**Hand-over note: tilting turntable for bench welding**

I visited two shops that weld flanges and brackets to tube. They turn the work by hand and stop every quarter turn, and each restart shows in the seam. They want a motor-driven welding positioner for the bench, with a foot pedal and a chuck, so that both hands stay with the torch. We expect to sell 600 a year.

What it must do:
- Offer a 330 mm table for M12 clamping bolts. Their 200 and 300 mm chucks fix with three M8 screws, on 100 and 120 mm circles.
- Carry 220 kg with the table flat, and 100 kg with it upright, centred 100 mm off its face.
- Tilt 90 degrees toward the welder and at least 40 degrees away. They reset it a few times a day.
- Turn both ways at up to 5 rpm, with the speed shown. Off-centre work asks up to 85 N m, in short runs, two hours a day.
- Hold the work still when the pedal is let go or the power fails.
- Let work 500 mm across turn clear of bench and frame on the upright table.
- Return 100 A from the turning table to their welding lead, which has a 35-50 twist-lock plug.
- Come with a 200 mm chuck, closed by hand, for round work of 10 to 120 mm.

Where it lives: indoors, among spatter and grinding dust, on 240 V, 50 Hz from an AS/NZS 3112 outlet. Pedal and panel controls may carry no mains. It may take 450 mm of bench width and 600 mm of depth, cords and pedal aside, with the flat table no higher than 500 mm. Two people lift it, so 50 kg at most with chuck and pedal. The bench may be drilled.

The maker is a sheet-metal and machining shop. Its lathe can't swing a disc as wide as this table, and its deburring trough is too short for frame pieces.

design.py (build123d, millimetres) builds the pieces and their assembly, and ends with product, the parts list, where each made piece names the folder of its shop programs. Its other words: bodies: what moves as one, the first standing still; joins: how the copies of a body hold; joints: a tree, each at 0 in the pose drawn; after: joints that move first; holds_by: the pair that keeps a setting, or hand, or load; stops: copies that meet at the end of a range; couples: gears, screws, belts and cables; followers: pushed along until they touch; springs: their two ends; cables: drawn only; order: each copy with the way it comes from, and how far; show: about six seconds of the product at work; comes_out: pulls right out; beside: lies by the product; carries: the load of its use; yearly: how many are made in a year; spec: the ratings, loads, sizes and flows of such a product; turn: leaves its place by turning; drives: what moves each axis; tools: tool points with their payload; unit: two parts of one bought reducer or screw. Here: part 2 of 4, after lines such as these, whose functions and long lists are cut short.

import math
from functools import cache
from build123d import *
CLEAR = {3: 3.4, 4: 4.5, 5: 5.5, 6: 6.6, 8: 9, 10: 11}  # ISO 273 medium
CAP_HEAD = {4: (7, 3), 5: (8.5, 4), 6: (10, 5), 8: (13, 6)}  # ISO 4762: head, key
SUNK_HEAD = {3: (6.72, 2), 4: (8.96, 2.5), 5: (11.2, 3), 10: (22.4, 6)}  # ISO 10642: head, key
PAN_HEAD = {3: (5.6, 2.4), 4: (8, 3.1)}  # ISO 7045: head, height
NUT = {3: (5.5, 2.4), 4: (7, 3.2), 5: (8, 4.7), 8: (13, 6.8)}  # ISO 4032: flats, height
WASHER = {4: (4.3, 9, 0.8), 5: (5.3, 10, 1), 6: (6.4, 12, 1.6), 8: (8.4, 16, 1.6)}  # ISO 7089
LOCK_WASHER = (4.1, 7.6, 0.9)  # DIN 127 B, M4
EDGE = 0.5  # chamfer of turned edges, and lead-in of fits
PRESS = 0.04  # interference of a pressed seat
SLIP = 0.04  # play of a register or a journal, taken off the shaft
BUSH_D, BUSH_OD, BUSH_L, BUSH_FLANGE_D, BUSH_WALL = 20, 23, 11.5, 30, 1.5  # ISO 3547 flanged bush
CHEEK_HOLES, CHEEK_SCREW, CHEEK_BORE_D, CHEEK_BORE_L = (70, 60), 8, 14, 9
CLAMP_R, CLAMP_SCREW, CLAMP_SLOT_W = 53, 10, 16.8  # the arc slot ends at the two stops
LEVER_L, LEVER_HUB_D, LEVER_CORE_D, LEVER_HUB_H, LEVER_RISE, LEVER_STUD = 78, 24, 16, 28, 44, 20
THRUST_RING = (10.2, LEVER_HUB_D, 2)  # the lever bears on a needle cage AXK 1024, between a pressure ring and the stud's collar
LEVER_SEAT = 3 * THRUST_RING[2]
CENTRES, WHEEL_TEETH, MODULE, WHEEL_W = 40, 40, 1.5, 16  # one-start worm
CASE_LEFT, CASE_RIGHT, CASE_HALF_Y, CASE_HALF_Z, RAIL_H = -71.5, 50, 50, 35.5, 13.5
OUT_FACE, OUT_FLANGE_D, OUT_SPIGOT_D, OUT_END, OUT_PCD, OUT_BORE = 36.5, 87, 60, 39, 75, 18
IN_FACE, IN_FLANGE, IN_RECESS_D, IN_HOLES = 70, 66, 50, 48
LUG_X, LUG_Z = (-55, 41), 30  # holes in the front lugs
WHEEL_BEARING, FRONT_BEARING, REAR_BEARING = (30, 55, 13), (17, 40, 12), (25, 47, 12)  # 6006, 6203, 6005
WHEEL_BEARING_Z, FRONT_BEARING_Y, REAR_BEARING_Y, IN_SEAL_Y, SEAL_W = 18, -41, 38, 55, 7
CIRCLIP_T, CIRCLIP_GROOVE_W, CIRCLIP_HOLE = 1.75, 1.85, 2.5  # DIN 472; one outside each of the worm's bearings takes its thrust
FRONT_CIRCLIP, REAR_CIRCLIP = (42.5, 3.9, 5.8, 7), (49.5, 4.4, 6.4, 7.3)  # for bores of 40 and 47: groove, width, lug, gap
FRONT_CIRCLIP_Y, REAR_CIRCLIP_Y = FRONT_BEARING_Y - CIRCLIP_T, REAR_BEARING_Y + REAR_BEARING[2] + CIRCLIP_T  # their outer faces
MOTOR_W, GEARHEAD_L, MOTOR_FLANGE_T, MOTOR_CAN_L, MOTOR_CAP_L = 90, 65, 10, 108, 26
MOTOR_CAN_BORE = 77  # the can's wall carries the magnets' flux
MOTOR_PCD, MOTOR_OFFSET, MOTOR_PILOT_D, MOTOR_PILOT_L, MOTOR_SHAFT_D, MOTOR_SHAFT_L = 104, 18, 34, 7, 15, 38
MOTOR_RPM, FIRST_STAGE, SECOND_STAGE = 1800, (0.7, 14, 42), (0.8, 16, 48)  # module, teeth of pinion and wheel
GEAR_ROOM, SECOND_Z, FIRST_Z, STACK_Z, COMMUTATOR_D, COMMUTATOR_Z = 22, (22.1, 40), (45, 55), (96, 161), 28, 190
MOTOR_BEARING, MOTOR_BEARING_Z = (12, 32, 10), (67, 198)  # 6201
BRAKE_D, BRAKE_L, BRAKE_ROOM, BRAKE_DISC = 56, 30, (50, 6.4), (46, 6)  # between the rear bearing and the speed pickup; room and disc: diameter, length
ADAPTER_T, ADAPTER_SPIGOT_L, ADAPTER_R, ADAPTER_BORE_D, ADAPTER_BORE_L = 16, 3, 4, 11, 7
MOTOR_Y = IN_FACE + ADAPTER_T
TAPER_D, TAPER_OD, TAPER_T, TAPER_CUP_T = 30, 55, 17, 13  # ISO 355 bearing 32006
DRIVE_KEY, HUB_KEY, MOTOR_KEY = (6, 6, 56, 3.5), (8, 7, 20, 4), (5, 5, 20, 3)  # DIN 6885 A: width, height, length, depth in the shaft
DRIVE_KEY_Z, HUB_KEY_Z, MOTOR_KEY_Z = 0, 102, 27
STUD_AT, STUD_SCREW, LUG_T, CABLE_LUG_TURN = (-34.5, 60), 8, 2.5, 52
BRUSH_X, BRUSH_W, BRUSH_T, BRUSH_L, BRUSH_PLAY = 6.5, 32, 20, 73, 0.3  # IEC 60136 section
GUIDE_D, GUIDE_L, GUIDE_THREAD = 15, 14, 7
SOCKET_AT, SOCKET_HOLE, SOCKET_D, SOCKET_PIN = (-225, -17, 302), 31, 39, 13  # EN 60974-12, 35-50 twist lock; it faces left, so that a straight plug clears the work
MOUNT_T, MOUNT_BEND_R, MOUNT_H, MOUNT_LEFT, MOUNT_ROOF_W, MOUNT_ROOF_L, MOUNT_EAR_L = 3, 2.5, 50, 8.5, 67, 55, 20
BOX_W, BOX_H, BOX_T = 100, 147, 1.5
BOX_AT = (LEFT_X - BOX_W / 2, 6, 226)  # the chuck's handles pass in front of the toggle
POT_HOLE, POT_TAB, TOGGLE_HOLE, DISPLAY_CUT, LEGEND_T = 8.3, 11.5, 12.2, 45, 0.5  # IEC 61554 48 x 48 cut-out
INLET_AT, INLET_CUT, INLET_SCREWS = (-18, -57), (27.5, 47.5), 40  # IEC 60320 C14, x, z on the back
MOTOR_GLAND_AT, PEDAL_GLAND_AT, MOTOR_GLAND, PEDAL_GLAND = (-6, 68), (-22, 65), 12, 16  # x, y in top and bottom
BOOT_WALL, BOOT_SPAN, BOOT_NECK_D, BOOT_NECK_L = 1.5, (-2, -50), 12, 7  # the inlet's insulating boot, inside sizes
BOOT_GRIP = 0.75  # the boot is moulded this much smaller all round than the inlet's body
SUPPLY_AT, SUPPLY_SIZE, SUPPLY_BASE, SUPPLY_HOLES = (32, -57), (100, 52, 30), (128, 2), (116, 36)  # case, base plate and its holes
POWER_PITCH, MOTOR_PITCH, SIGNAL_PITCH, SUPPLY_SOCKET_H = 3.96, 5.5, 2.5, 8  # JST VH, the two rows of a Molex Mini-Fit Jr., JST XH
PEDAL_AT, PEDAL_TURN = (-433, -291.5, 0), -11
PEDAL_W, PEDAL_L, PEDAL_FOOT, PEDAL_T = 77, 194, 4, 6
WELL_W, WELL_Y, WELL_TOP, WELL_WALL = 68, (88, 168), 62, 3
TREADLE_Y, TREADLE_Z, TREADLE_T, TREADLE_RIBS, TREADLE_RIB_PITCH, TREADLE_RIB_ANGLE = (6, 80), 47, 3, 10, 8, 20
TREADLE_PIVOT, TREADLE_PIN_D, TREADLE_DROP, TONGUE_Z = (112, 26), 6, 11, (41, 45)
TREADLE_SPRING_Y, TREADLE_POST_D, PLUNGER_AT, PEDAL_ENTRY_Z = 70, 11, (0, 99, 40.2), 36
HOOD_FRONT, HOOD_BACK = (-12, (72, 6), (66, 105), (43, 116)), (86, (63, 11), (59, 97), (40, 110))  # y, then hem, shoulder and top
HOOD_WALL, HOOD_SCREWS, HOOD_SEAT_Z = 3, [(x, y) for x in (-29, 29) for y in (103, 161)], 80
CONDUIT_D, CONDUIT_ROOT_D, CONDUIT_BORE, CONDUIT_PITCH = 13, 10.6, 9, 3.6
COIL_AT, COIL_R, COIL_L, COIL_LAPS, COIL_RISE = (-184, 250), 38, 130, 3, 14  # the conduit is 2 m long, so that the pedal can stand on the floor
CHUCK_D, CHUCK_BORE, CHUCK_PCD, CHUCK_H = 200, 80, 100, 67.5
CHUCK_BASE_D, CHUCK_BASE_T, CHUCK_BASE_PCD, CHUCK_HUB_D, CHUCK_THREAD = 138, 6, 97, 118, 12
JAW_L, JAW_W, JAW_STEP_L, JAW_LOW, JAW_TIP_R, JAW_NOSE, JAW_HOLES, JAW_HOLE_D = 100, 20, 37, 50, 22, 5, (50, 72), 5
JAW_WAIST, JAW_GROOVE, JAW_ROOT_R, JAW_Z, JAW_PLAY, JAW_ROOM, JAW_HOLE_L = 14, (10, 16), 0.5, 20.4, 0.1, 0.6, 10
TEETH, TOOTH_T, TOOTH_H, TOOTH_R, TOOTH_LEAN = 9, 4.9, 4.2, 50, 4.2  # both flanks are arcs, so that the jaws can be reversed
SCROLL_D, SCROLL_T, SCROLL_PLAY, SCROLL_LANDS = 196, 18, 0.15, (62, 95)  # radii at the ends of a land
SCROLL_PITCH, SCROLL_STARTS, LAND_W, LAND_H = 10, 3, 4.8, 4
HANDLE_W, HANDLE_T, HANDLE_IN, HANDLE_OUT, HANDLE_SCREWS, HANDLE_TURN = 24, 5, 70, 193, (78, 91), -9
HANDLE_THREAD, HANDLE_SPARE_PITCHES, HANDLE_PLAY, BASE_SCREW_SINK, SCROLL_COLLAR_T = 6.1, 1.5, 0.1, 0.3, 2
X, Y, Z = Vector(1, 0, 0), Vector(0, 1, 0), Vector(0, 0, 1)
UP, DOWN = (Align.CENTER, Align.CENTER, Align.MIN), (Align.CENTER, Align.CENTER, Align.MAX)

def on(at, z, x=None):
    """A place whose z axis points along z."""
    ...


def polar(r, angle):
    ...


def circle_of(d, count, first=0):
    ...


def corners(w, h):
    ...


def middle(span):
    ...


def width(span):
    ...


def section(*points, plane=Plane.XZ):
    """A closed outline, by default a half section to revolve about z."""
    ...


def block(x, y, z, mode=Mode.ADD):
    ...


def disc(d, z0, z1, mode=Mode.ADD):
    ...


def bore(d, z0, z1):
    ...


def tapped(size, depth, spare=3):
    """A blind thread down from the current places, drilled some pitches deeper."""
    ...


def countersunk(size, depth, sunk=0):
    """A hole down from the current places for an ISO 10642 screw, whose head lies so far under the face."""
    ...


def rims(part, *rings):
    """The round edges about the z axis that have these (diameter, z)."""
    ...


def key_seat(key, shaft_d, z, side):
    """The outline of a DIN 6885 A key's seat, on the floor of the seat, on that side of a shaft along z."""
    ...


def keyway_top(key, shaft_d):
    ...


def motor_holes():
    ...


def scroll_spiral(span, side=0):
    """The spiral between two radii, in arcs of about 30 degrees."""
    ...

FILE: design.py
def scroll_land():
    """The grooves between the lands are open at both ends, and the jaws wind out."""
    inner, outer = (scroll_spiral(SCROLL_LANDS, side * LAND_W / 2) for side in (-1, 1))
    with BuildSketch() as sketch:
        with BuildLine():
            add([inner, outer])
            for end, way in ((0, -1), (1, 1)):
                across = outer @ end - inner @ end
                ThreePointArc(inner @ end, inner @ end + (across + Z.cross(across) * way) / 2, outer @ end)
        make_face()
    return sketch.sketch


def handle_screws():
    return [polar(r, HANDLE_TURN + turn) for turn in (0, 180) for r in HANDLE_SCREWS]


def scroll_ring():
    """The scroll as turned. Its collar runs on the chuck's base."""
    with BuildPart() as turned:
        disc(CHUCK_BASE_D, 0, SCROLL_COLLAR_T)
        disc(SCROLL_D, SCROLL_COLLAR_T, SCROLL_T)
        bore(CHUCK_HUB_D + SCROLL_PLAY, 0, SCROLL_T)
        chamfer(rims(turned, (CHUCK_BASE_D, 0), (SCROLL_D, SCROLL_COLLAR_T)), EDGE)
    return turned.part


def make_scroll():
    floor = SCROLL_T - LAND_H
    with BuildPart() as scroll:
        add(scroll_ring())
        bore(SCROLL_D, floor, SCROLL_T)
        for k in range(SCROLL_STARTS):
            extrude(Pos(0, 0, floor) * Rot(0, 0, 360 * k / SCROLL_STARTS) * scroll_land(), amount=LAND_H, dir=Z)
        with Locations(Rot(0, 0, HANDLE_TURN)):  # the flanks of this seat take the handles' moment, 70 MPa at a pull of 250 N
            Box(2 * SCROLL_D, HANDLE_W, HANDLE_T, align=UP, mode=Mode.SUBTRACT)
        with Locations(*[on((x, y, HANDLE_T), -Z) for x, y in handle_screws()]):
            tapped(4, HANDLE_THREAD, HANDLE_SPARE_PITCHES)
    return scroll.part


def jaw_teeth():
    """The place of each tooth; they lean with the spiral."""
    return [Location((JAW_L / 2 + (k - (TEETH - 1) / 2) * SCROLL_PITCH, 0), -TOOTH_LEAN) for k in range(TEETH)]


def jaw_tooth():
    """A lens, a little longer than the jaw is wide."""
    with BuildSketch() as sketch:
        Rectangle(2 * TOOTH_T, JAW_W + 2)
        for side in (-1, 1):
            with Locations((side * (TOOTH_R - TOOTH_T / 2), 0)):
                Circle(TOOTH_R, mode=Mode.INTERSECT)
    return sketch.sketch


def jaw_profile(foot, stock=0):
    """The jaw seen from the side, above that height."""
    high, low = CHUCK_H - JAW_Z, JAW_LOW - JAW_Z
    with BuildSketch() as sketch:
        Polygon((-stock, foot), (JAW_L, foot), (JAW_L, low), (JAW_STEP_L, low), (JAW_STEP_L, high), (-stock, high), align=None)
        fillet(sketch.vertices().sort_by_distance((JAW_STEP_L, low, 0))[0], 2 * JAW_ROOT_R)
    return sketch.sketch


def make_chuck_jaw():
    """The tip lies on x = 0, the crests of the teeth on z = 0."""
    half, high, low = (JAW_W - JAW_PLAY) / 2, CHUCK_H - JAW_Z, JAW_LOW - JAW_Z
    with BuildPart() as jaw:
        extrude(Plane.XZ * jaw_profile(TOOTH_H), amount=JAW_W, both=True)
        for place in jaw_teeth():
            extrude(place * jaw_tooth(), amount=TOOTH_H, dir=Z)
        fillet(jaw.edges().filter_by(GeomType.CIRCLE).filter_by_position(Axis.Z, TOOTH_H - 0.1, TOOTH_H + 0.1), JAW_ROOT_R)
        plan = section((0, JAW_NOSE - half), (JAW_NOSE, -half), (JAW_L, -half), (JAW_L, half), (JAW_NOSE, half), (0, half - JAW_NOSE), plane=Plane.XY)
        extrude(plan, amount=high, mode=Mode.INTERSECT)
        for side in (-1, 1):
            with BuildSketch(Plane.YZ):
                with Locations((side * half, middle(JAW_GROOVE))):
                    RectangleRounded(2 * half - JAW_WAIST, width(JAW_GROOVE), JAW_ROOT_R)
            extrude(amount=JAW_L, mode=Mode.SUBTRACT)
        with Locations(*[(x, 0, low) for x in JAW_HOLES]):
            bore(JAW_HOLE_D, 0, -JAW_HOLE_L)
            with Locations((0, 0, -JAW_HOLE_L)):  # the drill's point
                Cone(0, JAW_HOLE_D / 2, 0.3 * JAW_HOLE_D, align=DOWN, mode=Mode.SUBTRACT)
    return jaw.part


def handle_outline():
    half = (HANDLE_W - HANDLE_PLAY) / 2
    with BuildSketch() as sketch:
        Polygon((HANDLE_IN, -half), (HANDLE_OUT - half, -half), (HANDLE_OUT - half, half), (HANDLE_IN, half), align=None)
        with Locations((HANDLE_OUT - half, 0)):
            Circle(half)
    return sketch.sketch


def make_chuck_handle():
    """Its root fits a seat in the scroll; the two screws only keep it there."""
    with BuildPart() as handle:
        extrude(handle_outline(), amount=HANDLE_T)
        with Locations(*[on((r, 0, 0), -Z) for r in HANDLE_SCREWS]):
            countersunk(4, HANDLE_T)
    return handle.part


# ======== Standard parts
@cache
def ring(d, outside, t, lead=0):
    with BuildPart() as part:
        disc(outside, 0, t)
        bore(d, 0, t)
        if lead:
            chamfer(part.edges().filter_by(GeomType.CIRCLE), lead)
    return part.part


def hexagon(flats, z):
    with BuildSketch(Plane.XY.offset(z)) as sketch:
        RegularPolygon(flats / 2, 6, major_radius=False)
    return sketch.sketch


@cache
def make_cap_screw(d, length):
    head, key = CAP_HEAD[d]
    with BuildPart() as screw:
        disc(head, 0, d)
        disc(d, 0, -length)
        chamfer(rims(screw, (head, d), (d, -length)), 0.08 * d)
        extrude(hexagon(key, d), amount=-0.55 * d, mode=Mode.SUBTRACT)
    return screw.part


@cache
def make_sunk_screw(d, length):
    head, key = SUNK_HEAD[d]
    with BuildPart() as screw:
        revolve(section((0, 0), (0, -length), (0.4 * d, -length), (d / 2, 0.1 * d - length), (d / 2, (d - head) / 2), (head / 2, 0)), Axis.Z)
        extrude(hexagon(key, 0), amount=-0.45 * d, mode=Mode.SUBTRACT)
    return screw.part


@cache
def make_pan_screw(d, length):
    head, height = PAN_HEAD[d]
    with BuildPart() as screw:
        disc(head, 0, height)
        fillet(rims(screw, (head, height)), 0.5 * height)
        disc(d, 0, -length)
        with PolarLocations(0, 2, angular_range=180):
            block((-0.28 * head, 0.28 * head), (-0.1 * d, 0.1 * d), (0.4 * height, height), Mode.SUBTRACT)
    return screw.part


def make_transit_bolt():
    with BuildPart() as bolt:
        extrude(hexagon(10, 0), amount=4)
        disc(6, 0, -10)
    return bolt.part


def make_square_nut():
    with BuildPart() as nut:
        Box(10, 10, 3.2, align=UP)
        bore(6, 0, 3.2)
    return nut.part


def make_set_screw(d, length):
    with BuildPart() as screw:
        disc(d, 0, -length)
        chamfer(rims(screw, (d, -length)), 0.12 * d)
        extrude(hexagon(d / 2, 0), amount=-0.6 * d, mode=Mode.SUBTRACT)
    return screw.part


@cache
def make_nut(d, flats=None, height=None):
    with BuildPart() as nut:
        extrude(hexagon(flats or NUT[d][0], 0), amount=height or NUT[d][1])
        bore(d, 0, height or NUT[d][1])
    return nut.part


def make_washer(d):
    return ring(*WASHER[d])


@cache
def make_clinch_nut(d, hole, body, height):
    with BuildPart() as nut:
        disc(body, 0, height)
        disc(hole, 0, -0.9)
        bore(d, -0.9, height)
    return nut.part


def make_lock_washer():
    """DIN 127 B, pressed flat."""
    with BuildPart() as washer:
        add(ring(*LOCK_WASHER))
        block((0, LOCK_WASHER[1]), (-0.3, 0.3), (0, LOCK_WASHER[2]), Mode.SUBTRACT)
    return washer.part


def make_clinch_stud():
    with BuildPart() as stud:
        disc(4, 0, 12)
    return stud.part


def make_key(key):
    with BuildPart() as part:
        with BuildSketch():
            SlotOverall(key[2], key[0])
        extrude(amount=key[1])
    return part.part


@cache
def make_pivot_bush():
    with BuildPart() as bush:
        disc(BUSH_FLANGE_D, 0, BUSH_WALL)
        disc(BUSH_OD, 0, BUSH_WALL - BUSH_L)
        bore(BUSH_D, BUSH_WALL - BUSH_L, BUSH_WALL)
        chamfer(rims(bush, (BUSH_D, BUSH_WALL), (BUSH_OD, BUSH_WALL - BUSH_L)), EDGE)
    return bush.part


@cache
def make_taper_cup():
    """The back lies on z = 0."""
    r = TAPER_OD / 2
    with BuildPart() as cup:
        revolve(section((22.2, 0), (r - 1, 0), (r, 1), (r, TAPER_CUP_T), (25.9, TAPER_CUP_T)), Axis.Z)
    return cup.part


@cache
def make_taper_cone():
    """Inner ring and the rollers' envelope; the back lies on z = TAPER_T."""
    r = TAPER_D / 2
    with BuildPart() as cone:
        revolve(section((r, 0), (18, 0), (18, 2.5), (22.55, 1.3), (25.7, 12.4), (20.5, 14.3), (20.5, TAPER_T), (r + 1, TAPER_T), (r, TAPER_T - 1)), Axis.Z)
    return cone.part


@cache
def make_outer_ring(d, outside, t):
    """Outer ring of a ball bearing, with its balls."""
    pitch, ball = (d + outside) / 2, 0.28 * (outside - d)
    with BuildPart() as outer:
        add(ring(pitch + 0.7 * ball, outside, t))
        with Locations(*[(x, y, t / 2) for x, y in circle_of(pitch, int(1.7 * pitch / ball))]):
            Sphere(ball / 2)
    return outer.part


@cache
def make_inner_ring(d, outside, t):
    pitch, ball = (d + outside) / 2, 0.28 * (outside - d)
    with BuildPart() as inner:
        add(ring(d, pitch - 0.7 * ball, t))
        with Locations((0, 0, t / 2)):
            Torus(pitch / 2, ball / 2 + 0.04, mode=Mode.SUBTRACT)
    return inner.part


@cache
def make_lip_seal(d, outside):
    """ISO 6194 type A; the open side lies on z = 0."""
    r, rim = d / 2, outside / 2
    with BuildPart() as seal:
        revolve(section((rim - 1.5, 0), (rim, 0), (rim, SEAL_W), (r + 0.6, SEAL_W), (r + 0.6, 4), (r, 2.5), (r, 2), (r + 0.8, 1), (r + 2, 1), (r + 2, SEAL_W - 1.5), (rim - 1.5, SEAL_W - 1.5)), Axis.Z)
    return seal.part


def make_lever_insert():
    with BuildPart() as insert:
        disc(CLAMP_SCREW, 0, -LEVER_STUD)
        disc(CLAMP_SCREW, 0, LEVER_SEAT)
        disc(LEVER_HUB_D, LEVER_SEAT - THRUST_RING[2], LEVER_SEAT)
        disc(LEVER_CORE_D, LEVER_SEAT, LEVER_HUB_H - 10)
        disc(8, LEVER_HUB_H - 10, LEVER_HUB_H)
        disc(13, LEVER_HUB_H, LEVER_HUB_H + 4.5)
        fillet(rims(insert, (13, LEVER_HUB_H + 4.5)), 1.5)
        extrude(hexagon(5, LEVER_HUB_H + 4.5), amount=-3, mode=Mode.SUBTRACT)
    return insert.part


def make_lever_handle():
    r, knee = LEVER_HUB_D / 2, LEVER_HUB_H - 10
    with BuildPart() as handle:
        revolve(section((0, LEVER_SEAT), (r, LEVER_SEAT), (r, knee), (r - 2.5, LEVER_HUB_H), (0, LEVER_HUB_H)), Axis.Z)
        for x, z, wide, thick in ((6, LEVER_HUB_H - 6, 15, 11), (LEVER_L - 22, LEVER_RISE - 11, 13, 10), (LEVER_L - 3, LEVER_RISE - 5, 12, 9.5), (LEVER_L, LEVER_RISE - 4, 8, 6)):
            with BuildSketch(Plane.YZ.offset(x)):
                with Locations((0, z)):
                    RectangleRounded(wide, thick, 2)
        loft(ruled=True)
        bore(LEVER_CORE_D, 0, knee)
        bore(8, knee, LEVER_HUB_H)
        bore(13, LEVER_HUB_H, LEVER_RISE)
    return handle.part


# ======== Worm reducer, bought complete
WORM_AXIS = on((-CENTRES, 0, 0), Y, X)
COVER_Z, COVER_PLUG_D, COVER_SCREW_PCD = -31, 68, 77


def make_reducer_housing():
    with BuildPart() as housing:
        disc(OUT_FLANGE_D + 1, -CASE_HALF_Z, CASE_HALF_Z)
        for side in (-1, 1):  # mounting rails, with their pockets
            rail = (side * (CASE_HALF_Z - RAIL_H), side * CASE_HALF_Z)
            block((CASE_LEFT, CASE_RIGHT), (-CASE_HALF_Y, CASE_HALF_Y), rail)
            block((CASE_LEFT + 4, -48), (-24, 24), (side * 29, side * CASE_HALF_Z), Mode.SUBTRACT)
            block((CASE_LEFT, CASE_LEFT + 1.5), (-24, 24), rail, Mode.SUBTRACT)
            block((-45, 24), (-CASE_HALF_Y, 2 - CASE_HALF_Y), (side * 25, side * CASE_HALF_Z), Mode.SUBTRACT)
        for z in (-11, 0, 11):  # cooling fins
            with BuildSketch(Plane.XY.offset(z)):
                RectangleRounded(2 * CASE_RIGHT - 4, 2 * CASE_HALF_Y - 6, 14)
            extrude(amount=1, both=True)
        for y in (-CASE_HALF_Y, CASE_HALF_Y - 10):  # end walls of the worm's barrel
            block((CASE_LEFT + 1.5, -14), (y + 1.5, y + 8.5), (-24, 24))
        disc(OUT_FLANGE_D, 0, OUT_FACE)
        disc(OUT_SPIGOT_D - SLIP, 0, OUT_END)
        chamfer(rims(housing, (OUT_SPIGOT_D - SLIP, OUT_END)), EDGE)
        with Locations(WORM_AXIS):
            disc(47, -CASE_HALF_Y, 0)
            disc(54, 1.5 - CASE_HALF_Y, IN_FACE - 1)
            block((-IN_FLANGE / 2, IN_FLANGE / 2), (-IN_FLANGE / 2, IN_FLANGE / 2), (IN_FACE - 12, IN_FACE))
            bore(FRONT_BEARING[1], -CASE_HALF_Y, FRONT_BEARING_Y + FRONT_BEARING[2])
            bore(35, FRONT_BEARING_Y, REAR_BEARING_Y)
            bore(REAR_BEARING[1], REAR_BEARING_Y, IN_FACE)
            bore(FRONT_CIRCLIP[0], FRONT_CIRCLIP_Y, FRONT_CIRCLIP_Y + CIRCLIP_GROOVE_W)
            bore(REAR_CIRCLIP[0], REAR_CIRCLIP_Y, REAR_CIRCLIP_Y - CIRCLIP_GROOVE_W)
            bore(IN_RECESS_D, IN_FACE - ADAPTER_SPIGOT_L - 0.5, IN_FACE)
            with Locations(*corners(IN_HOLES, IN_HOLES)):
                bore(6, IN_FACE - 12, IN_FACE)
            with Locations((-26, 0)):
                bore(5, -CASE_HALF_Y, 9 - CASE_HALF_Y)
        bore(OUT_FLANGE_D + 0.4, -CASE_HALF_Z, COVER_Z)
        bore(COVER_PLUG_D, COVER_Z, WHEEL_BEARING_Z - 2)
        bore(WHEEL_BEARING[1], 0, WHEEL_BEARING_Z + WHEEL_BEARING[2])
        bore(47, 0, OUT_END)
        with Locations(*circle_of(OUT_PCD, 4, 45)):
            bore(6, OUT_FACE, OUT_FACE - 12)
        with Locations(*circle_of(COVER_SCREW_PCD, 4, 0)):
            bore(4, COVER_Z, COVER_Z + 7)
        with Locations(*[on((x, y, z), X * side) for x, side in ((CASE_LEFT, -1), (CASE_RIGHT, 1)) for y, z in corners(*CHEEK_HOLES)]):
            bore(CHEEK_SCREW, 0, -13)
        with Locations(*[on((x, -CASE_HALF_Y, LUG_Z), -Y) for x in LUG_X]):
            bore(5, 0, -10)
        block((-45, 24), (1 - CASE_HALF_Y, 2 - CASE_HALF_Y), (-CASE_HALF_Z, 3 - CASE_HALF_Z))  # lip of the lower rail
        for x, reach in ((LUG_X[0], -13), (LUG_X[1] - 5, 11)):  # the lower front lugs: a pocket, a hole in its collar, and room behind for a nut
            block((x, x + reach), (-CASE_HALF_Y, 2.5 - CASE_HALF_Y), (-CASE_HALF_Z + 2.5, -25), Mode.SUBTRACT)
            block((x - 7, x + 7), (4 - CASE_HALF_Y, 10 - CASE_HALF_Y), (-CASE_HALF_Z, -24), Mode.SUBTRACT)
            with Locations(on((x, -CASE_HALF_Y, -LUG_Z), -Y)):
                disc(10.5, 0, -3)
                bore(6.5, 0, -5)
        block((LUG_X[1] - 8.25, LUG_X[1] - 1.75), (-CASE_HALF_Y, 5 - CASE_HALF_Y), (-CASE_HALF_Z, -LUG_Z), Mode.SUBTRACT)
    return housing.part


def make_reducer_cover():
    with BuildPart() as cover:
        disc(OUT_FLANGE_D, -OUT_FACE, COVER_Z)
        disc(OUT_SPIGOT_D, -OUT_END, COVER_Z)
        disc(COVER_PLUG_D, COVER_Z, -WHEEL_BEARING_Z)
        bore(WHEEL_BEARING[1], 0, -WHEEL_BEARING_Z - WHEEL_BEARING[2])
        bore(47, 0, -OUT_END)
        with Locations(*[on((x, y, -OUT_FACE), -Z) for x, y in circle_of(COVER_SCREW_PCD, 4, 0)]):
            countersunk(4, OUT_FACE + COVER_Z)
    return cover.part


def make_shaft_cap():
    """Covers the free end of the hollow shaft."""
    with BuildPart() as cap:
        disc(OUT_SPIGOT_D + 3, 0, 5)
        fillet(rims(cap, (OUT_SPIGOT_D + 3, 5)), 1.5)
        bore(OUT_SPIGOT_D, 0, 3.5)
    return cap.part


def make_circlip(groove, width, lug, gap):
    """DIN 472, as it sits in its groove; it thins toward its lugs."""
    outer = groove / 2
    reach, across = outer - lug + CIRCLIP_HOLE, gap / 2 + CIRCLIP_HOLE  # a plier hole, from the middle of the ring and of the gap
    turn = math.asin(across / reach)
    with BuildPart() as circlip:
        with BuildSketch() as flat:
            Circle(outer + width)
            with Locations((0, -0.2 * width)):
                Circle(outer - 0.8 * width, mode=Mode.SUBTRACT)
            with Locations(Rot(0, 0, math.degrees(turn)) * Pos(-gap / 4, -outer)):
                Rectangle(2 * CIRCLIP_HOLE + gap / 2, 2 * lug)
            mirror(about=Plane.YZ)
            Circle(outer, mode=Mode.INTERSECT)
            Rectangle(gap, groove, align=(Align.CENTER, Align.MAX), mode=Mode.SUBTRACT)
            fillet(flat.vertices(), 0.2 * width)
            with Locations(*[(side * across, -reach * math.cos(turn)) for side in (-1, 1)]):
                Circle(CIRCLIP_HOLE / 2, mode=Mode.SUBTRACT)
        extrude(amount=CIRCLIP_T)
    return circlip.part


def make_worm_cap():
    with BuildPart() as cap:
        disc(FRONT_BEARING[1], 0, SEAL_W)
        bore(FRONT_BEARING[1] - 4, 2, SEAL_W)
        chamfer(rims(cap, (FRONT_BEARING[1], 0)), EDGE)
    return cap.part


def make_worm():
    """Along z, with a right-hand thread of one start and a hollow input."""
    pitch_r, lead, flank, turns = CENTRES - MODULE * WHEEL_TEETH / 2, math.pi * MODULE, math.tan(math.radians(20)), 7
    root, tip, half = pitch_r - 1.25 * MODULE, pitch_r + MODULE, lead / 4 - 0.1
    start = -turns * lead / 2
    with BuildPart() as worm:
        disc(FRONT_BEARING[0], FRONT_BEARING_Y, FRONT_BEARING_Y + FRONT_BEARING[2])
        disc(21, FRONT_BEARING_Y + FRONT_BEARING[2], -22)
        disc(2 * root, -22, 24)
        disc(29, 24, REAR_BEARING_Y)
        disc(REAR_BEARING[0], REAR_BEARING_Y, IN_FACE - 4)
        bore(MOTOR_SHAFT_D, MOTOR_Y - MOTOR_SHAFT_L - 2, IN_FACE)
        block((0, keyway_top(MOTOR_KEY, MOTOR_SHAFT_D)), (-MOTOR_KEY[0] / 2, MOTOR_KEY[0] / 2), (MOTOR_Y - MOTOR_SHAFT_L - 2, IN_FACE), Mode.SUBTRACT)
        tooth = section(*[(r, start + side * (half + (pitch_r - r) * flank)) for r, side in ((root - 0.3, -1), (tip, -1), (tip, 1), (root - 0.3, 1))])
        sweep(tooth, Edge.make_helix(lead, turns * lead, pitch_r, center=(0, 0, start)), is_frenet=True)
    return worm.part


def make_worm_wheel():
    """The bronze rim; its teeth lean by the worm's lead angle."""
    r, flank = MODULE * WHEEL_TEETH / 2, math.tan(math.radians(20))
    twist = math.degrees(WHEEL_W / 2 * MODULE / 2 / (CENTRES - r) / r)
    form = [(r - 1.25 * MODULE, 1.02 * MODULE), (r, 0.7 * MODULE), (r + MODULE, (0.7 - 1.2 * flank) * MODULE)]  # radius, half thickness
    tooth = [(radius, -math.degrees(half / radius)) for radius, half in form] + [(radius, math.degrees(half / radius)) for radius, half in form[::-1]]
    with BuildPart() as wheel:
        for side in (-1, 1):
            with BuildSketch(Plane.XY.offset(side * WHEEL_W / 2)):
                Polygon(*[polar(radius, angle + side * twist + 360 * k / WHEEL_TEETH) for k in range(WHEEL_TEETH) for radius, angle in tooth], align=None)
        loft(ruled=True)
        bore(48, -WHEEL_W / 2, WHEEL_W / 2)
    return wheel.part


def make_wheel_hub():
    with BuildPart() as hub:
        disc(WHEEL_BEARING[0], -OUT_END, OUT_END)
        disc(35, -WHEEL_BEARING_Z, WHEEL_BEARING_Z)
        disc(48, -WHEEL_W / 2, WHEEL_W / 2)
        bore(OUT_BORE, -OUT_END, OUT_END)
        chamfer(rims(hub, (OUT_BORE, OUT_END)), EDGE)
        block((0, keyway_top(DRIVE_KEY, OUT_BORE)), (-DRIVE_KEY[0] / 2, DRIVE_KEY[0] / 2), (-OUT_END, OUT_END), Mode.SUBTRACT)
    return hub.part


# ======== Gearmotor, bought complete: about its output shaft, the mounting face on z = 0, the motor toward +z
MOTOR_END = GEARHEAD_L + MOTOR_FLANGE_T + MOTOR_CAN_L + MOTOR_CAP_L
PICKUP_Z = MOTOR_END + BRAKE_L
CAN_Z = (GEARHEAD_L + MOTOR_FLANGE_T, MOTOR_END - MOTOR_CAP_L)
MOTOR_LEAD = (MOTOR_OFFSET - MOTOR_W / 2 - 6, 0, MOTOR_END - MOTOR_CAP_L / 2)  # where its cable leaves


def motor_frame(z):
    with BuildSketch(Plane.XY.offset(z)) as sketch:
        with Locations((MOTOR_OFFSET, 0)):
            RectangleRounded(MOTOR_W, MOTOR_W, 7)
        with Locations(*motor_holes()):
            Circle(CLEAR[6] / 2, mode=Mode.SUBTRACT)
    return sketch.sketch


def spur_gear(module, teeth, z0, z1, toward):
    """Involute teeth with a little backlash; one tooth points at that angle."""
    r = module * teeth / 2
    base, root, tip = r * math.cos(math.radians(20)), r - 1.25 * module, r + module

    def half_angle(radius):
        roll = math.acos(min(1, base / radius))
        return math.degrees((math.pi / 2 - 0.2) / teeth + math.tan(math.radians(20)) - math.radians(20) - math.tan(roll) + roll)

    flank = [(radius, half_angle(radius)) for radius in (root, r - module / 2, r, r + module / 2, tip)]
    tooth = [(radius, -angle) for radius, angle in flank] + flank[::-1]
    outline = [polar(radius, toward + angle + 360 * k / teeth) for k in range(teeth) for radius, angle in tooth]
    extrude(section(*outline, plane=Plane.XY.offset(z0)), amount=z1 - z0, dir=Z)

def lay_axis():
    """Where the layshaft meshes with both the armature's pinion and the output wheel."""
    first, second = (module * (pinion + wheel) / 2 for module, pinion, wheel in (FIRST_STAGE, SECOND_STAGE))
    x = (second**2 - first**2 + MOTOR_OFFSET**2) / (2 * MOTOR_OFFSET)
    return x, math.sqrt(second**2 - x**2)


LAY_AT = lay_axis()
FIRST_MESH, SECOND_MESH = (math.degrees(math.atan2(LAY_AT[1], LAY_AT[0] - x)) for x in (MOTOR_OFFSET, 0))


def make_gearhead():
    with BuildPart() as gearhead:
        extrude(motor_frame(0), amount=GEARHEAD_L)
        disc(MOTOR_PILOT_D - SLIP, 0, -MOTOR_PILOT_L)
        bore(MOTOR_SHAFT_D + 0.06, -MOTOR_PILOT_L, GEARHEAD_L)
        with Locations((MOTOR_OFFSET, 0)):
            bore(80, GEAR_ROOM, GEARHEAD_L)
        with Locations(LAY_AT):
            bore(8.06, GEAR_ROOM - 10, GEAR_ROOM)
    return gearhead.part


def make_motor_shield():
    """The front end shield, which also shuts the gearbox."""
    with BuildPart() as shield:
        extrude(motor_frame(GEARHEAD_L), amount=MOTOR_FLANGE_T)
        disc(14, SECOND_Z[1] + 0.1, GEARHEAD_L)
        bore(8.06, SECOND_Z[1], SECOND_Z[1] + 11)
        with Locations((MOTOR_OFFSET, 0)):
            disc(80, GEARHEAD_L - 8, GEARHEAD_L)
            disc(MOTOR_CAN_BORE, CAN_Z[0], CAN_Z[0] + 3)
            bore(16, 0, CAN_Z[0] + 3)
            bore(MOTOR_BEARING[1], MOTOR_BEARING_Z[0], CAN_Z[0] + 3)
        with Locations(LAY_AT):
            bore(8.06, GEARHEAD_L - 8, GEARHEAD_L)
    return shield.part


def make_motor_can():
    with BuildPart() as can:
        disc(MOTOR_W - 1, *CAN_Z)
        bore(MOTOR_CAN_BORE, *CAN_Z)
    return can.part


def make_motor_magnet():
    with BuildPart() as magnet:
        revolve(section((31.5, STACK_Z[0] - 4), (MOTOR_CAN_BORE / 2, STACK_Z[0] - 4), (MOTOR_CAN_BORE / 2, STACK_Z[1] + 4), (31.5, STACK_Z[1] + 4)), Axis.Z, 140)
    return magnet.part


def make_motor_end_cap():
    """Holds the brushes and the rear bearing."""
    with BuildPart() as cap:
        disc(MOTOR_W, CAN_Z[1], MOTOR_END)
        fillet(cap.edges().sort_by(Axis.Z)[-1], 5)
        bore(82, CAN_Z[1], MOTOR_BEARING_Z[1])
        with Locations(*[on((0, side * MOTOR_W / 2, COMMUTATOR_Z), Y * side) for side in (-1, 1)]):  # brush tubes, with their screw caps
            disc(14, -29, 1.5)
            block((-7, 7), (-0.7, 0.7), (0.5, 1.5), Mode.SUBTRACT)
            block((-3, 3), (-4, 4), (-29, -11), Mode.SUBTRACT)
        bore(MOTOR_BEARING[1], MOTOR_BEARING_Z[1], MOTOR_BEARING_Z[1] + MOTOR_BEARING[2])
        bore(28, MOTOR_BEARING_Z[1], MOTOR_END)
        with Locations(on(Vector(MOTOR_LEAD) - X * MOTOR_OFFSET, -X)):
            disc(13, -8, 0)
    return cap.part


def make_motor_brake():
    """Spring-applied; its disc runs between the end cap and the magnet, and the speed pickup sits behind."""
    with BuildPart() as brake:
        disc(BRAKE_D, MOTOR_END, PICKUP_Z)
        disc(44, PICKUP_Z, PICKUP_Z + 10)
        bore(BRAKE_ROOM[0], MOTOR_END, MOTOR_END + BRAKE_ROOM[1])
        bore(28, MOTOR_END, PICKUP_Z + 8)
    return brake.part


def make_motor_brush():
    with BuildPart() as brush:
        block((-3, 3), (-4, 4), (COMMUTATOR_D / 2, MOTOR_W / 2 - 11))
    return brush.part


def make_speed_pickup():
    with BuildPart() as pickup:
        disc(28, PICKUP_Z + 6.4, PICKUP_Z + 8)
        block((4, 8), (-2, 2), (PICKUP_Z + 5, PICKUP_Z + 6.4))
    return pickup.part


def make_armature():
    """Shaft with its pinion, slotted stack, commutator and the pickup's magnet."""
    front, rear = MOTOR_BEARING_Z
    with BuildPart() as armature:
        spur_gear(FIRST_STAGE[0], FIRST_STAGE[1], FIRST_Z[0], FIRST_Z[1] + 1, FIRST_MESH)
        disc(MOTOR_BEARING[0], FIRST_Z[1] + 1, PICKUP_Z + 1)
        disc(16, front + MOTOR_BEARING[2], rear)
        with BuildSketch(Plane.XY.offset(STACK_Z[0])):
            Circle(31)
            with PolarLocations(30, 12):
                Rectangle(6, 2.5, mode=Mode.SUBTRACT)
        extrude(amount=width(STACK_Z))
        disc(COMMUTATOR_D, COMMUTATOR_Z - 8, COMMUTATOR_Z + 6)
        disc(20, PICKUP_Z + 1, PICKUP_Z + 4)
    return armature.part


def make_winding_head():
    with BuildPart() as head:
        disc(54, 0, 13)
        fillet(rims(head, (54, 13)), 9)
        bore(16, 0, 13)
    return head.part


def make_layshaft():
    with BuildPart() as shaft:
        disc(8, GEAR_ROOM - 9.9, GEARHEAD_L - 0.1)
        spur_gear(SECOND_STAGE[0], SECOND_STAGE[1], *SECOND_Z, SECOND_MESH + 180)
        spur_gear(FIRST_STAGE[0], FIRST_STAGE[2], *FIRST_Z, FIRST_MESH + 180 + 180 / FIRST_STAGE[2])
    return shaft.part


def make_gearmotor_shaft():
    with BuildPart() as shaft:
        disc(MOTOR_SHAFT_D, -MOTOR_SHAFT_L, SECOND_Z[0])
        chamfer(rims(shaft, (MOTOR_SHAFT_D, -MOTOR_SHAFT_L)), EDGE)
        spur_gear(SECOND_STAGE[0], SECOND_STAGE[2], *SECOND_Z, SECOND_MESH + 180 / SECOND_STAGE[2])
        disc(8, SECOND_Z[1], SECOND_Z[1] + 10)
        extrude(key_seat(MOTOR_KEY, MOTOR_SHAFT_D, -MOTOR_KEY_Z, X), amount=MOTOR_SHAFT_D, mode=Mode.SUBTRACT)
    return shaft.part


# ======== Bought electrical parts
LUG_NECK, LUG_END, SLEEVE_END, BARREL_D = 17, 30, 52, 12
SOCKET_BACK = 36


def make_brush():
    """The contact face lies on z = 0; a pip below centres the spring."""
    with BuildPart() as brush:
        Box(BRUSH_W, BRUSH_T, BRUSH_L, align=DOWN)
        chamfer(brush.edges().filter_by(Axis.Z), 1.5)
        chamfer(brush.edges().filter_by(Axis.Y).group_by(Axis.Z)[-1], 1)
        disc(GUIDE_D, -BRUSH_L, -BRUSH_L - 3)
    return brush.part


def make_lug(palm_d, fork=False):
    """The palm lies on z = 0, the wire leaves along +x."""
    with BuildPart() as lug:
        with BuildSketch():
            Circle(palm_d / 2)
            Rectangle(LUG_NECK + 1, BARREL_D, align=(Align.MIN, Align.CENTER))
            Circle(4.2, mode=Mode.SUBTRACT)
            if fork:
                Rectangle(palm_d, 8, align=(Align.MAX, Align.CENTER), mode=Mode.SUBTRACT)
        extrude(amount=LUG_T)
        with Locations(on((0, 0, BARREL_D / 2), X)):
            disc(BARREL_D, LUG_NECK, LUG_END)
    return lug.part


def make_lug_sleeve():
    with BuildPart() as sleeve:
        revolve(section((BARREL_D / 2, LUG_NECK + 1), (BARREL_D / 2 + 1.5, LUG_NECK + 1), (8, LUG_END), (7.5, SLEEVE_END), (6.5, SLEEVE_END), (6.5, LUG_END), (BARREL_D / 2, LUG_END)), Axis.Z)
    return sleeve.part


def make_earth_tag():
    with BuildPart() as tag:
        disc(8, 0, 0.8)
        block((0, 9), (-2, 2), (0, 0.8))
        with Locations(on((0, 0, 2.2), X)):
            disc(4.4, 8, 17)
        bore(4.3, 0, 0.8)
    return tag.part


def make_socket_front():
    with BuildPart() as front:
        revolve(section((8, -MOUNT_T), (SOCKET_HOLE / 2 - 0.2, -MOUNT_T), (SOCKET_HOLE / 2 - 0.2, 0), (SOCKET_D / 2, 0), (SOCKET_D / 2, 11), (SOCKET_D / 2 - 1, 12), (15.5, 12), (15, 10.5), (11, 10.5), (11, 5), (8, 5)), Axis.Z)
    return front.part


def make_socket_contact():
    with BuildPart() as contact:
        extrude(hexagon(17, 5), amount=8)
        disc(16, 5, -SOCKET_BACK)
        bore(SOCKET_PIN, 13, -12)
        block((-2, 2), (0, -SOCKET_PIN / 2 - 1.5), (5, 13), Mode.SUBTRACT)  # way for the plug's cam
        bore(9, -SOCKET_BACK, 16 - SOCKET_BACK)
    return contact.part


def make_pot_body():
    """The front plate lies on z = 0, the lugs point to -y."""
    with BuildPart() as body:
        disc(24, 0, -10)
        fillet(rims(body, (24, -10)), 0.8)
        block((-11, 11), (-17, 0), (-3.3, -1.9))
        for x in (-7.5, 0, 7.5):
            block((x - 1.1, x + 1.1), (-22, 0), (-3.8, -3.3))
        disc(8, 0, 8)
        block((POT_TAB - 0.45, POT_TAB + 0.45), (-1.2, 1.2), (-0.5, 1.4))
        bore(6.1, -1.5, 8)
    return body.part


def make_pot_shaft():
    with BuildPart() as shaft:
        disc(6, -1.4, 17)
    return shaft.part


KNOB_SCREW = on((-9, 0, 9), -X)


def make_knob():
    with BuildPart() as knob:
        disc(29, 0, 3)
        with BuildSketch(Plane.XY.offset(3)):
            Circle(13.5)
            with PolarLocations(17, 8, start_angle=22.5):
                Circle(4.8, mode=Mode.SUBTRACT)
        extrude(amount=13)
        bore(16, 0, 5.5)
        bore(6, 0, 14)
        with Locations(KNOB_SCREW):
            bore(3, -6, 6)
        bore(16.5, 15.5, 16)
        block((8.25, 14), (-0.4, 0.4), (15.6, 16), Mode.SUBTRACT)  # pointer line
    return knob.part


def make_knob_cap():
    with BuildPart() as cap:
        disc(16.5, 0, 0.8)
    return cap.part


def make_legend(w, h, rise, hole):
    with BuildPart() as legend:
        with BuildSketch():
            with Locations((0, rise)):
                RectangleRounded(w, h, 2)
            Circle(hole / 2, mode=Mode.SUBTRACT)
        extrude(amount=LEGEND_T)
    return legend.part


TOGGLE_PIVOT, TOGGLE_TABS = 7.8, [(x, y) for x in (-10.5, 0, 10.5) for y in (-9.5, 0, 9.5)]


def make_toggle_case():
    """The top lies on z = 0; the lever swings along y. Two poles reverse the motor, and the third lies in the pedal's loop."""
    with BuildPart() as case:
        Box(30, 29, 20, align=DOWN)
        disc(12, 0, 10)
        bore(8.7, 3.4, 10)
        with Locations(*[(x, y, -20) for x, y in TOGGLE_TABS]):
            Box(6.3, 0.8, 8, align=DOWN)
    return case.part


def make_toggle_boot():
    """The boot's base, moulded round the panel nut."""
    with BuildPart() as boot:
        revolve(section((6, 0), (10, 0), (10, 2), (8.5, 2.5), (8, 7), (6.5, 9.5), (4.6, 10), (4.6, 8), (6, 8)), Axis.Z)
    return boot.part


def make_toggle_lever():
    with BuildPart() as lever:
        Sphere(4.3)
        Cone(2.6, 3.8, 17, align=UP)
        with Locations((0, 0, 17)):
            Sphere(4)
    return lever.part


DISPLAY_W, DISPLAY_T, DISPLAY_L, WINDOW, WINDOW_Y = 48, 5, 70, (42, 32), 4
DISPLAY_TABS = [(x, y) for x in (-14, 14) for y in (-14, -5, 5, 14)]


def digits():
    """Four seven-segment figures with their points, and four status lamps."""
    with BuildSketch() as sketch:
        with Locations(*[(x, WINDOW_Y + 6) for x in (-15, -5, 5, 15)]):
            with GridLocations(0, 6.5, 1, 3):
                Rectangle(4.4, 1.1)
            with GridLocations(5.8, 6.5, 2, 2):
                Rectangle(1.1, 5.2)
            with Locations((4.6, -6.5)):
                Rectangle(1, 1)
        with Locations((-14.7, WINDOW_Y - 6)), GridLocations(4.4, 3, 2, 2):
            Rectangle(2.6, 1.2)
    return sketch.sketch


def display_keys():
    with BuildSketch() as sketch:
        with Locations((0, -15.5)):
            with GridLocations(10, 0, 4, 1):
                RectangleRounded(8.4, 5.4, 1.5)
    return sketch.sketch


def make_display_case():
    with BuildPart() as case:
        Box(DISPLAY_W, DISPLAY_W, DISPLAY_T, align=UP)
        chamfer(case.edges().group_by(Axis.Z)[-1], 0.8)
        Box(DISPLAY_CUT - 0.3, DISPLAY_CUT - 0.3, DISPLAY_L, align=DOWN)
        with Locations((0, WINDOW_Y, 2.6)):
            Box(*WINDOW, 2, align=UP, mode=Mode.SUBTRACT)
            Box(WINDOW[0] - 1, WINDOW[1] - 1, DISPLAY_T, align=UP, mode=Mode.SUBTRACT)
        block((-20, 20), (-18.5, -12.5), (3, 4), Mode.SUBTRACT)
        extrude(Pos(0, 0, 4) * display_keys(), amount=1, mode=Mode.SUBTRACT)
        with Locations(*[(x, y, -DISPLAY_L) for x, y in DISPLAY_TABS]):
            Cylinder(2.8, 2, align=DOWN)
    return case.part


def make_display_window():
    with BuildPart() as window:
        with Locations((0, WINDOW_Y, 3.6)):
            Box(*WINDOW, 0.8, align=UP)
        extrude(Pos(0, 0, 3.6) * digits(), amount=0.8, mode=Mode.SUBTRACT)
    return window.part


def make_display_digits():
    with BuildPart() as figures:
        with Locations((0, WINDOW_Y, 2.6)):
            Box(*WINDOW, 0.7, align=UP)
        extrude(Pos(0, 0, 3.3) * digits(), amount=1)
    return figures.part


def make_display_keypad():
    with BuildPart() as keypad:
        block((-20, 20), (-18.5, -12.5), (3, 4))
        extrude(Pos(0, 0, 4) * display_keys(), amount=1.6)
    return keypad.part


def make_display_clip():
    with BuildPart() as clip:
        with BuildSketch():
            Rectangle(DISPLAY_W + 2, DISPLAY_W + 2)
            Rectangle(DISPLAY_CUT - 0.3, DISPLAY_CUT - 0.3, mode=Mode.SUBTRACT)
        extrude(amount=-8)
    return clip.part


ROCKER_AXIS, CORD_Y, CONNECTOR_L, PLUG_D, PLUG_L = on((0, 14, 1), Y), -13.5, 52, 36, 46
INLET_BODY = (INLET_CUT[0] - 0.4, INLET_CUT[1] - 0.4, 2.3)
INLET_TABS = {"line in": (-7, -15.5), "neutral in": (7, -15.5), "earth": (0, -11.5), "line": (-5, 18), "neutral": (5, 18)}


def inlet_mouth(play=0):
    """IEC 60320 C14, on the flange's face."""
    half = [(12.3 - play, play - 21.8), (12.3 - play, -10.2 - play), (7.3 - play, -5.2 - play)]
    return section(*half, *[(-x, y) for x, y in half[::-1]], plane=Plane.XY.offset(3))


def inlet_pins(grip=0, mode=Mode.ADD):
    with Locations(*[(x, y, -14) for x, y in list(INLET_TABS.values())[:3]]):
        Box(2 - grip, 4, 15.5, align=UP, mode=mode)


def make_inlet():
    """The flange's back lies on z = 0; inlet, fuse drawer and switch follow each other along y."""
    with BuildPart() as inlet:
        with BuildSketch():
            RectangleRounded(31, 51.5, 2)
            SlotCenterToCenter(INLET_SCREWS, 10)
        extrude(amount=3)
        with BuildSketch():
            RectangleRounded(*INLET_BODY)
        extrude(amount=-24)
        extrude(inlet_mouth(), amount=16.5, dir=-Z, mode=Mode.SUBTRACT)
        inlet_pins()
        with Locations(*[(x, y, -24) for x, y in INLET_TABS.values()]):
            Box(0.8, 4.8, 8, align=DOWN)
        block((-9.6, 9.6), (7.5, 20.5), (-1, 3), Mode.SUBTRACT)
        with Locations(ROCKER_AXIS):
            bore(2, -8, 8)
        block((-11.5, 11.5), (-3.2, 3.8), (3, 4))
        with Locations((-INLET_SCREWS / 2, 0, 3), (INLET_SCREWS / 2, 0, 3)):
            countersunk(3, 3)
    return inlet.part


def make_inlet_rocker():
    with BuildPart() as rocker:
        extrude(section((-9, -1), (9, -1), (9, 3.6), (0, 3.8), (-9, 6.5), plane=Plane.XZ.offset(-14)), amount=6.2, both=True)
        with Locations(ROCKER_AXIS):
            disc(2, -7.8, 7.8)
    return rocker.part


def make_cord_connector():
    """IEC 60320 C13, as it sits in the inlet."""
    with BuildPart() as connector:
        extrude(inlet_mouth(0.3), amount=16.5, dir=-Z)
        for z, w, h in ((3, 26, 19), (24, 26, 19), (38, 12, 12)):
            with BuildSketch(Plane.XY.offset(z)), Locations((0, CORD_Y)):
                RectangleRounded(w, h, 3)
        loft(ruled=True)
        with Locations((0, CORD_Y)):
            disc(10, 38, CONNECTOR_L)
        inlet_pins(PRESS, Mode.SUBTRACT)
    return connector.part


def make_mains_plug():
    """AS/NZS 3112; the cord enters at z = 0."""
    with BuildPart() as plug_body:
        revolve(section((0, 0), (5, 0), (6, 16), (PLUG_D / 2 - 4, 28), (PLUG_D / 2, PLUG_L - 5), (PLUG_D / 2, PLUG_L), (0, PLUG_L)), Axis.Z)
        for r, angle, lean, length in ((7.92, 30, 90, 17), (7.92, 150, 90, 17), (10.31, 270, 0, 20)):
            with Locations(Location((*polar(r, angle), PLUG_L), angle + lean)):
                Box(6.35, 1.6, length, align=UP)
    return plug_body.part


def make_inlet_boot():
    """Stretched over the inlet's body, it shuts in all of its tabs."""
    (mouth, floor), wall = BOOT_SPAN, BOOT_WALL
    with BuildPart() as boot:
        with BuildSketch(Plane.XY.offset(mouth)):
            RectangleRounded(*INLET_BODY)
            offset(amount=wall - BOOT_GRIP)
        extrude(amount=floor - wall - mouth)
        disc(BOOT_NECK_D + 2 * wall, floor, floor - BOOT_NECK_L)
        with BuildSketch(Plane.XY.offset(mouth)):
            RectangleRounded(*INLET_BODY)
            offset(amount=-BOOT_GRIP)
        extrude(amount=floor - mouth, mode=Mode.SUBTRACT)
        bore(BOOT_NECK_D, floor, floor - BOOT_NECK_L)
    return boot.part


def make_power_supply():
    """A potted case on a base plate, which lies on z = 0 and hands its heat to the box."""
    with BuildPart() as supply:
        Box(*SUPPLY_SIZE, align=UP)
        fillet(supply.edges().filter_by(Axis.X).group_by(Axis.Z)[-1], 2)
        with BuildSketch():
            RectangleRounded(SUPPLY_BASE[0], SUPPLY_SIZE[1], 3)
            with Locations(*corners(*SUPPLY_HOLES)):
                Circle(CLEAR[4] / 2, mode=Mode.SUBTRACT)
        extrude(amount=SUPPLY_BASE[1])
    return supply.part


def make_supply_socket():
    """Shrouded, with the latch that keys its plug."""
    with BuildPart() as socket:
        Box(8.5, 16, SUPPLY_SOCKET_H, align=UP)
        block((-5.5, -4.25), (-3, 3), (3, SUPPLY_SOCKET_H))
    return socket.part


GLAND_H = 20


@cache
def make_gland(d, cable):
    """The hexagon seats on z = 0, the entry thread points to -z."""
    with BuildPart() as gland:
        disc(d, 0, -8)
        extrude(hexagon(d + 3, 0), amount=4.5)
        disc(d + 2.5, 4.5, GLAND_H)
        fillet(rims(gland, (d + 2.5, GLAND_H)), min(3, (d + 1.5 - cable) / 2))
        extrude(hexagon(d + 3, 6), amount=7)
        bore(min(cable, CONDUIT_BORE), -8, GLAND_H)
        bore(cable, GLAND_H - 8, GLAND_H)
    return gland.part


# ======== Foot switch, bought complete
PEDAL = Pos(PEDAL_AT) * Rot(0, 0, PEDAL_TURN)
PEDAL_TOP = PEDAL_FOOT + PEDAL_T
SWITCH_TOP = PLUNGER_AT[2] - 2.8
SWITCH_HOLES = [on((x, 5.15, z), -Y) for x, z in ((4.8, -2.8), (-17.4, -13.1))]


def treadle_stop():
    """The height of the post that the treadle meets."""
    y, z, drop = *TREADLE_PIVOT, math.radians(TREADLE_DROP)
    return z + (TREADLE_Z - TREADLE_T - z) / math.cos(drop) - (y - TREADLE_SPRING_Y + TREADLE_POST_D / 2) * math.tan(drop)


def make_pedal_base():
    with BuildPart() as base:
        with BuildSketch(Plane.XY.offset(PEDAL_FOOT)):
            RectangleRounded(PEDAL_W, PEDAL_L, 6, align=(Align.CENTER, Align.MIN))
        extrude(amount=PEDAL_T)
        fillet(base.edges().group_by(Axis.Z)[-1], 1.2)
        with BuildSketch(Plane.XY.offset(PEDAL_TOP)):
            with Locations((0, middle(WELL_Y))):
                RectangleRounded(WELL_W, width(WELL_Y), 5)
                RectangleRounded(WELL_W - 2 * WELL_WALL, width(WELL_Y) - 2 * WELL_WALL, 2, mode=Mode.SUBTRACT)
            with Locations(*HOOD_SCREWS):
                Circle(4.5)
        extrude(amount=WELL_TOP - PEDAL_TOP)
        with Locations((*PLUNGER_AT[:2], SWITCH_TOP)):  # the switch's rib, with its two pegs
            block((-20, 7.5), (5.15, 8), (PEDAL_TOP - SWITCH_TOP, -1))
            with Locations(*SWITCH_HOLES):
                disc(3.1, 0, 10)
        block((-5.3, 5.3), (WELL_Y[0], WELL_Y[0] + WELL_WALL), (TONGUE_Z[0] - 8, TONGUE_Z[1]), Mode.SUBTRACT)
        with Locations((0, TREADLE_SPRING_Y)):
            disc(TREADLE_POST_D, PEDAL_TOP, treadle_stop())
        with Locations(on((0, *TREADLE_PIVOT), X)):
            bore(TREADLE_PIN_D, -PEDAL_W, PEDAL_W)
        with Locations(on((0, WELL_Y[1], PEDAL_ENTRY_Z), Y)):
            bore(PEDAL_GLAND, 0, -WELL_WALL)
        with Locations(*HOOD_SCREWS):
            bore(4, WELL_TOP, WELL_TOP - 10)
        with Locations((-12, 8), (12, 8)):  # pips beside the front hole
            disc(4, PEDAL_TOP, PEDAL_TOP + 0.6)
        with Locations((0, 8), (-32, PEDAL_L - 6), (32, PEDAL_L - 6)):
            bore(5.5, 0, PEDAL_TOP)
    return base.part


@cache
def make_pedal_foot():
    with BuildPart() as foot:
        disc(15, 0, PEDAL_FOOT)
        fillet(rims(foot, (15, 0)), 1.5)
    return foot.part


def make_treadle():
    (front, back), top, half = TREADLE_Y, TREADLE_Z, PEDAL_W / 2
    y, z = TREADLE_PIVOT
    with BuildPart() as treadle:
        with BuildSketch(Plane.XY.offset(top)) as plan:
            with Locations((0, middle(TREADLE_Y))):
                Rectangle(PEDAL_W, back - front)
            fillet(plan.vertices().group_by(Axis.Y)[0], 5)
            with Locations((0, front)):
                Circle(10, mode=Mode.SUBTRACT)
        extrude(amount=-7)
        fillet(treadle.edges().group_by(Axis.Z)[-1].filter_by(lambda e: e.center().Y < back - 1), 1.2)
        block((3.5 - half, half - 3.5), (front + 13, back), (top - 7, top - TREADLE_T), Mode.SUBTRACT)
        for side in (-1, 1):  # skirts that run on as the arms
            with BuildSketch(Plane.YZ.offset(side * (half - 1.75))):
                Polygon((front + 6, top - 7), (y - 2, z - 6.7), (y + 3, z + 6.3), (back, top - 1.5), (front + 6, top - 1.5), align=None)
                with Locations((y, z)):
                    Circle(7)
                    Circle(TREADLE_PIN_D / 2 + 0.05, mode=Mode.SUBTRACT)
            extrude(amount=1.75, both=True)
        block((-5, 5), (back - 3, y - 5), TONGUE_Z)
        rise = math.tan(math.radians(TREADLE_RIB_ANGLE))
        with BuildSketch(Plane.XY.offset(top)):  # herringbone ribs
            for k in range(TREADLE_RIBS):
                root = front - 2 + k * TREADLE_RIB_PITCH
                inner = 6 if k > 1 else 21 - 8 * k
                outer = min(half - 4, (back - 2.5 - root) / rise + 6)
                for side in (-1, 1) if outer > inner + 5 else ():
                    with Locations((side * (inner + outer) / 2, root + ((inner + outer) / 2 - 6) * rise)):
                        SlotCenterToCenter((outer - inner) * math.hypot(1, rise) - 2, 1.8, rotation=side * TREADLE_RIB_ANGLE)
        extrude(amount=0.9)
    return treadle.part


def make_treadle_pin():
    with BuildPart() as pin:
        disc(TREADLE_PIN_D, -PEDAL_W / 2 - 0.3, PEDAL_W / 2 + 0.3)
        for side in (-1, 1):
            disc(9, side * (PEDAL_W / 2 + 0.3), side * (PEDAL_W / 2 + 1.8))
    return pin.part


def make_microswitch():
    """V3 size, about its plunger; the top lies on z = 0."""
    with BuildPart() as switch:
        block((-20.2, 7.6), (-5.15, 5.15), (-15.9, 0))
        block((-1.45, 1.45), (-2.05, 2.05), (-5.2, 0), Mode.SUBTRACT)
        with Locations(*SWITCH_HOLES):
            bore(3.1, 0, 10.3)
        for z in (-4, -11):
            block((7.6, 15.6), (-2.4, 2.4), (z - 0.25, z + 0.25))
    return switch.part


def make_switch_plunger():
    with BuildPart() as plunger:
        block((-1.4, 1.4), (-2, 2), (-3, 2.8))
        fillet(plunger.edges().filter_by(Axis.X).group_by(Axis.Z)[-1], 1.5)
    return plunger.part


def hood_section(row, wall, radius):
    y, (hem, low), (shoulder, mid), (top, high) = row
    half = [(hem - wall, low - 2 * wall), (shoulder - wall, mid - 0.7 * wall), (top - 0.2 * wall, high - wall)]
    with BuildSketch(Plane.XZ.offset(-y + wall * (1 if y > 0 else 0))) as sketch:
        Polygon(*half, *[(-x, z) for x, z in half[::-1]], align=None)
        fillet(sketch.vertices().sort_by(Axis.Y)[2:], radius)
    return sketch.sketch


def hood_plan(w, y, z, radius):
    with BuildSketch(Plane.XY.offset(z)) as sketch:
        with Locations((0, middle(y))):
            RectangleRounded(w, width(y), radius)
    return sketch.sketch


def make_pedal_hood():
    """The guard over the foot, which runs on as the lid of the switch's well."""
    wall, back, top = HOOD_WALL, HOOD_BACK[0], HOOD_BACK[3][1]
    with BuildPart() as hood:
        loft([hood_plan(76, (back - 8, 170), WELL_TOP, 5), hood_plan(69, (back - 8, 165), top, 4)])
        extrude(section((back, top), (172, top - 7.5), (172, top + 5), (back, top + 5), plane=Plane.YZ), amount=PEDAL_W, both=True, mode=Mode.SUBTRACT)
        extrude(hood_plan(80, (back, 172), WELL_TOP, 6), amount=3)
        loft([hood_section(HOOD_FRONT, 0, 5), hood_section(HOOD_BACK, 0, 5)])
        loft([hood_plan(126, (back - 14, 103), 25, 4), hood_plan(120, (back - 14, 102), 73, 4)])  # haunches beside the well
        loft([hood_section(HOOD_FRONT, wall, 2), hood_section(HOOD_BACK, wall, 2)], mode=Mode.SUBTRACT)
        loft([hood_plan(113, (back - 14, 100), 20, 2), hood_plan(110, (back - 14, 99), 70, 2)], mode=Mode.SUBTRACT)
        block((-41.5, 41.5), (back - 6, 110), (0, WELL_TOP), Mode.SUBTRACT)
        block((-37, 37), (back - 1, 101), (WELL_TOP, 71))  # the lid shuts the well off from the foot
        loft([hood_plan(46, (WELL_Y[0] + 3, 164), WELL_TOP - 1, 3), hood_plan(42, (WELL_Y[0] + 3, 160), top - 11, 3)], mode=Mode.SUBTRACT)
        loft([hood_plan(64, (112, 152), WELL_TOP - 1, 3), hood_plan(62, (112, 152), top - 11, 3)], mode=Mode.SUBTRACT)
        cut_away = [section((-13, 0), (-11, 0), (1, top + 10), (-13, top + 10), plane=Plane.YZ), section((74, 0), (110, 0), (110, 25), (79, 25), plane=Plane.YZ)]
        for outline in cut_away:  # the raked front, and the step in the hem
            extrude(outline, amount=PEDAL_W, both=True, mode=Mode.SUBTRACT)
        for side in (-1, 1):  # a rib inside each wall
            extrude(section((side * 65.5, 10), (side * 60.5, 96), (side * 57.5, 96), (side * 63, 10), plane=Plane.XZ.offset(-39)), amount=1.5, both=True)
        with BuildSketch(Plane.XY.offset(HOOD_SEAT_Z)):  # wells for the four screws
            for x, y in HOOD_SCREWS:
                with Locations((x * 1.3, y)):
                    SlotCenterToCenter(0.6 * abs(x), 11)
                if y > 150:
                    with Locations((x * 1.3, y + 8)):
                        Rectangle(0.6 * abs(x) + 11, 16)
        extrude(amount=top, mode=Mode.SUBTRACT)
        with Locations(*HOOD_SCREWS):
            bore(CLEAR[4], WELL_TOP, HOOD_SEAT_Z)
    return hood.part


def conduit_coil():
    """Laps of an oval behind the control box, each on the one before; the last leaves toward the front."""
    places = []
    for k in range(2 * COIL_LAPS):
        side = (-1) ** k
        places += [(-side * COIL_R, side * COIL_L * (step / 4 - 0.5)) for step in range(4)]
        places += [(x, y + side * COIL_L / 2) for x, y in (polar(side * COIL_R, angle) for angle in range(180, 0, -45))]
    lap = len(places) / COIL_LAPS
    return [Vector(*COIL_AT, CONDUIT_D / 2 + 0.2) + (x, y, COIL_RISE * k / lap) for k, (x, y) in enumerate(places[:-3])]


def conduit_path():
    """From the gland on the pedal, along the bench, round the coil and up into the control box."""
    start = (PEDAL * Pos(0, WELL_Y[1] + GLAND_H - 7.5, PEDAL_ENTRY_Z)).position
    end = Vector(BOX_AT) + Vector(*PEDAL_GLAND_AT, -BOX_H - GLAND_H + 7.5)
    ahead = Vector(polar(1, 90 + PEDAL_TURN))
    out = [(-388, -79, 34), (-373, -63, 28), (-352, -56, 18), (-322, -56, 9), (-298, -54, 7), (-268, -37, 8), (-248, -15, 13), (-231, 18, 20), (-222, 60, 19), (-222, 105, 11), (-222, 150, 7)]
    back = [(-147, 152, 42), (-155, 121, 29), (-170, 97, 23), (-183, 79, 31)]
    between = [*map(Vector, out), *conduit_coil(), *map(Vector, back)]
    return [start, start + ahead * 5, start + ahead * 10, *between, end - Z * 15, end - Z * 7.5, end], ahead
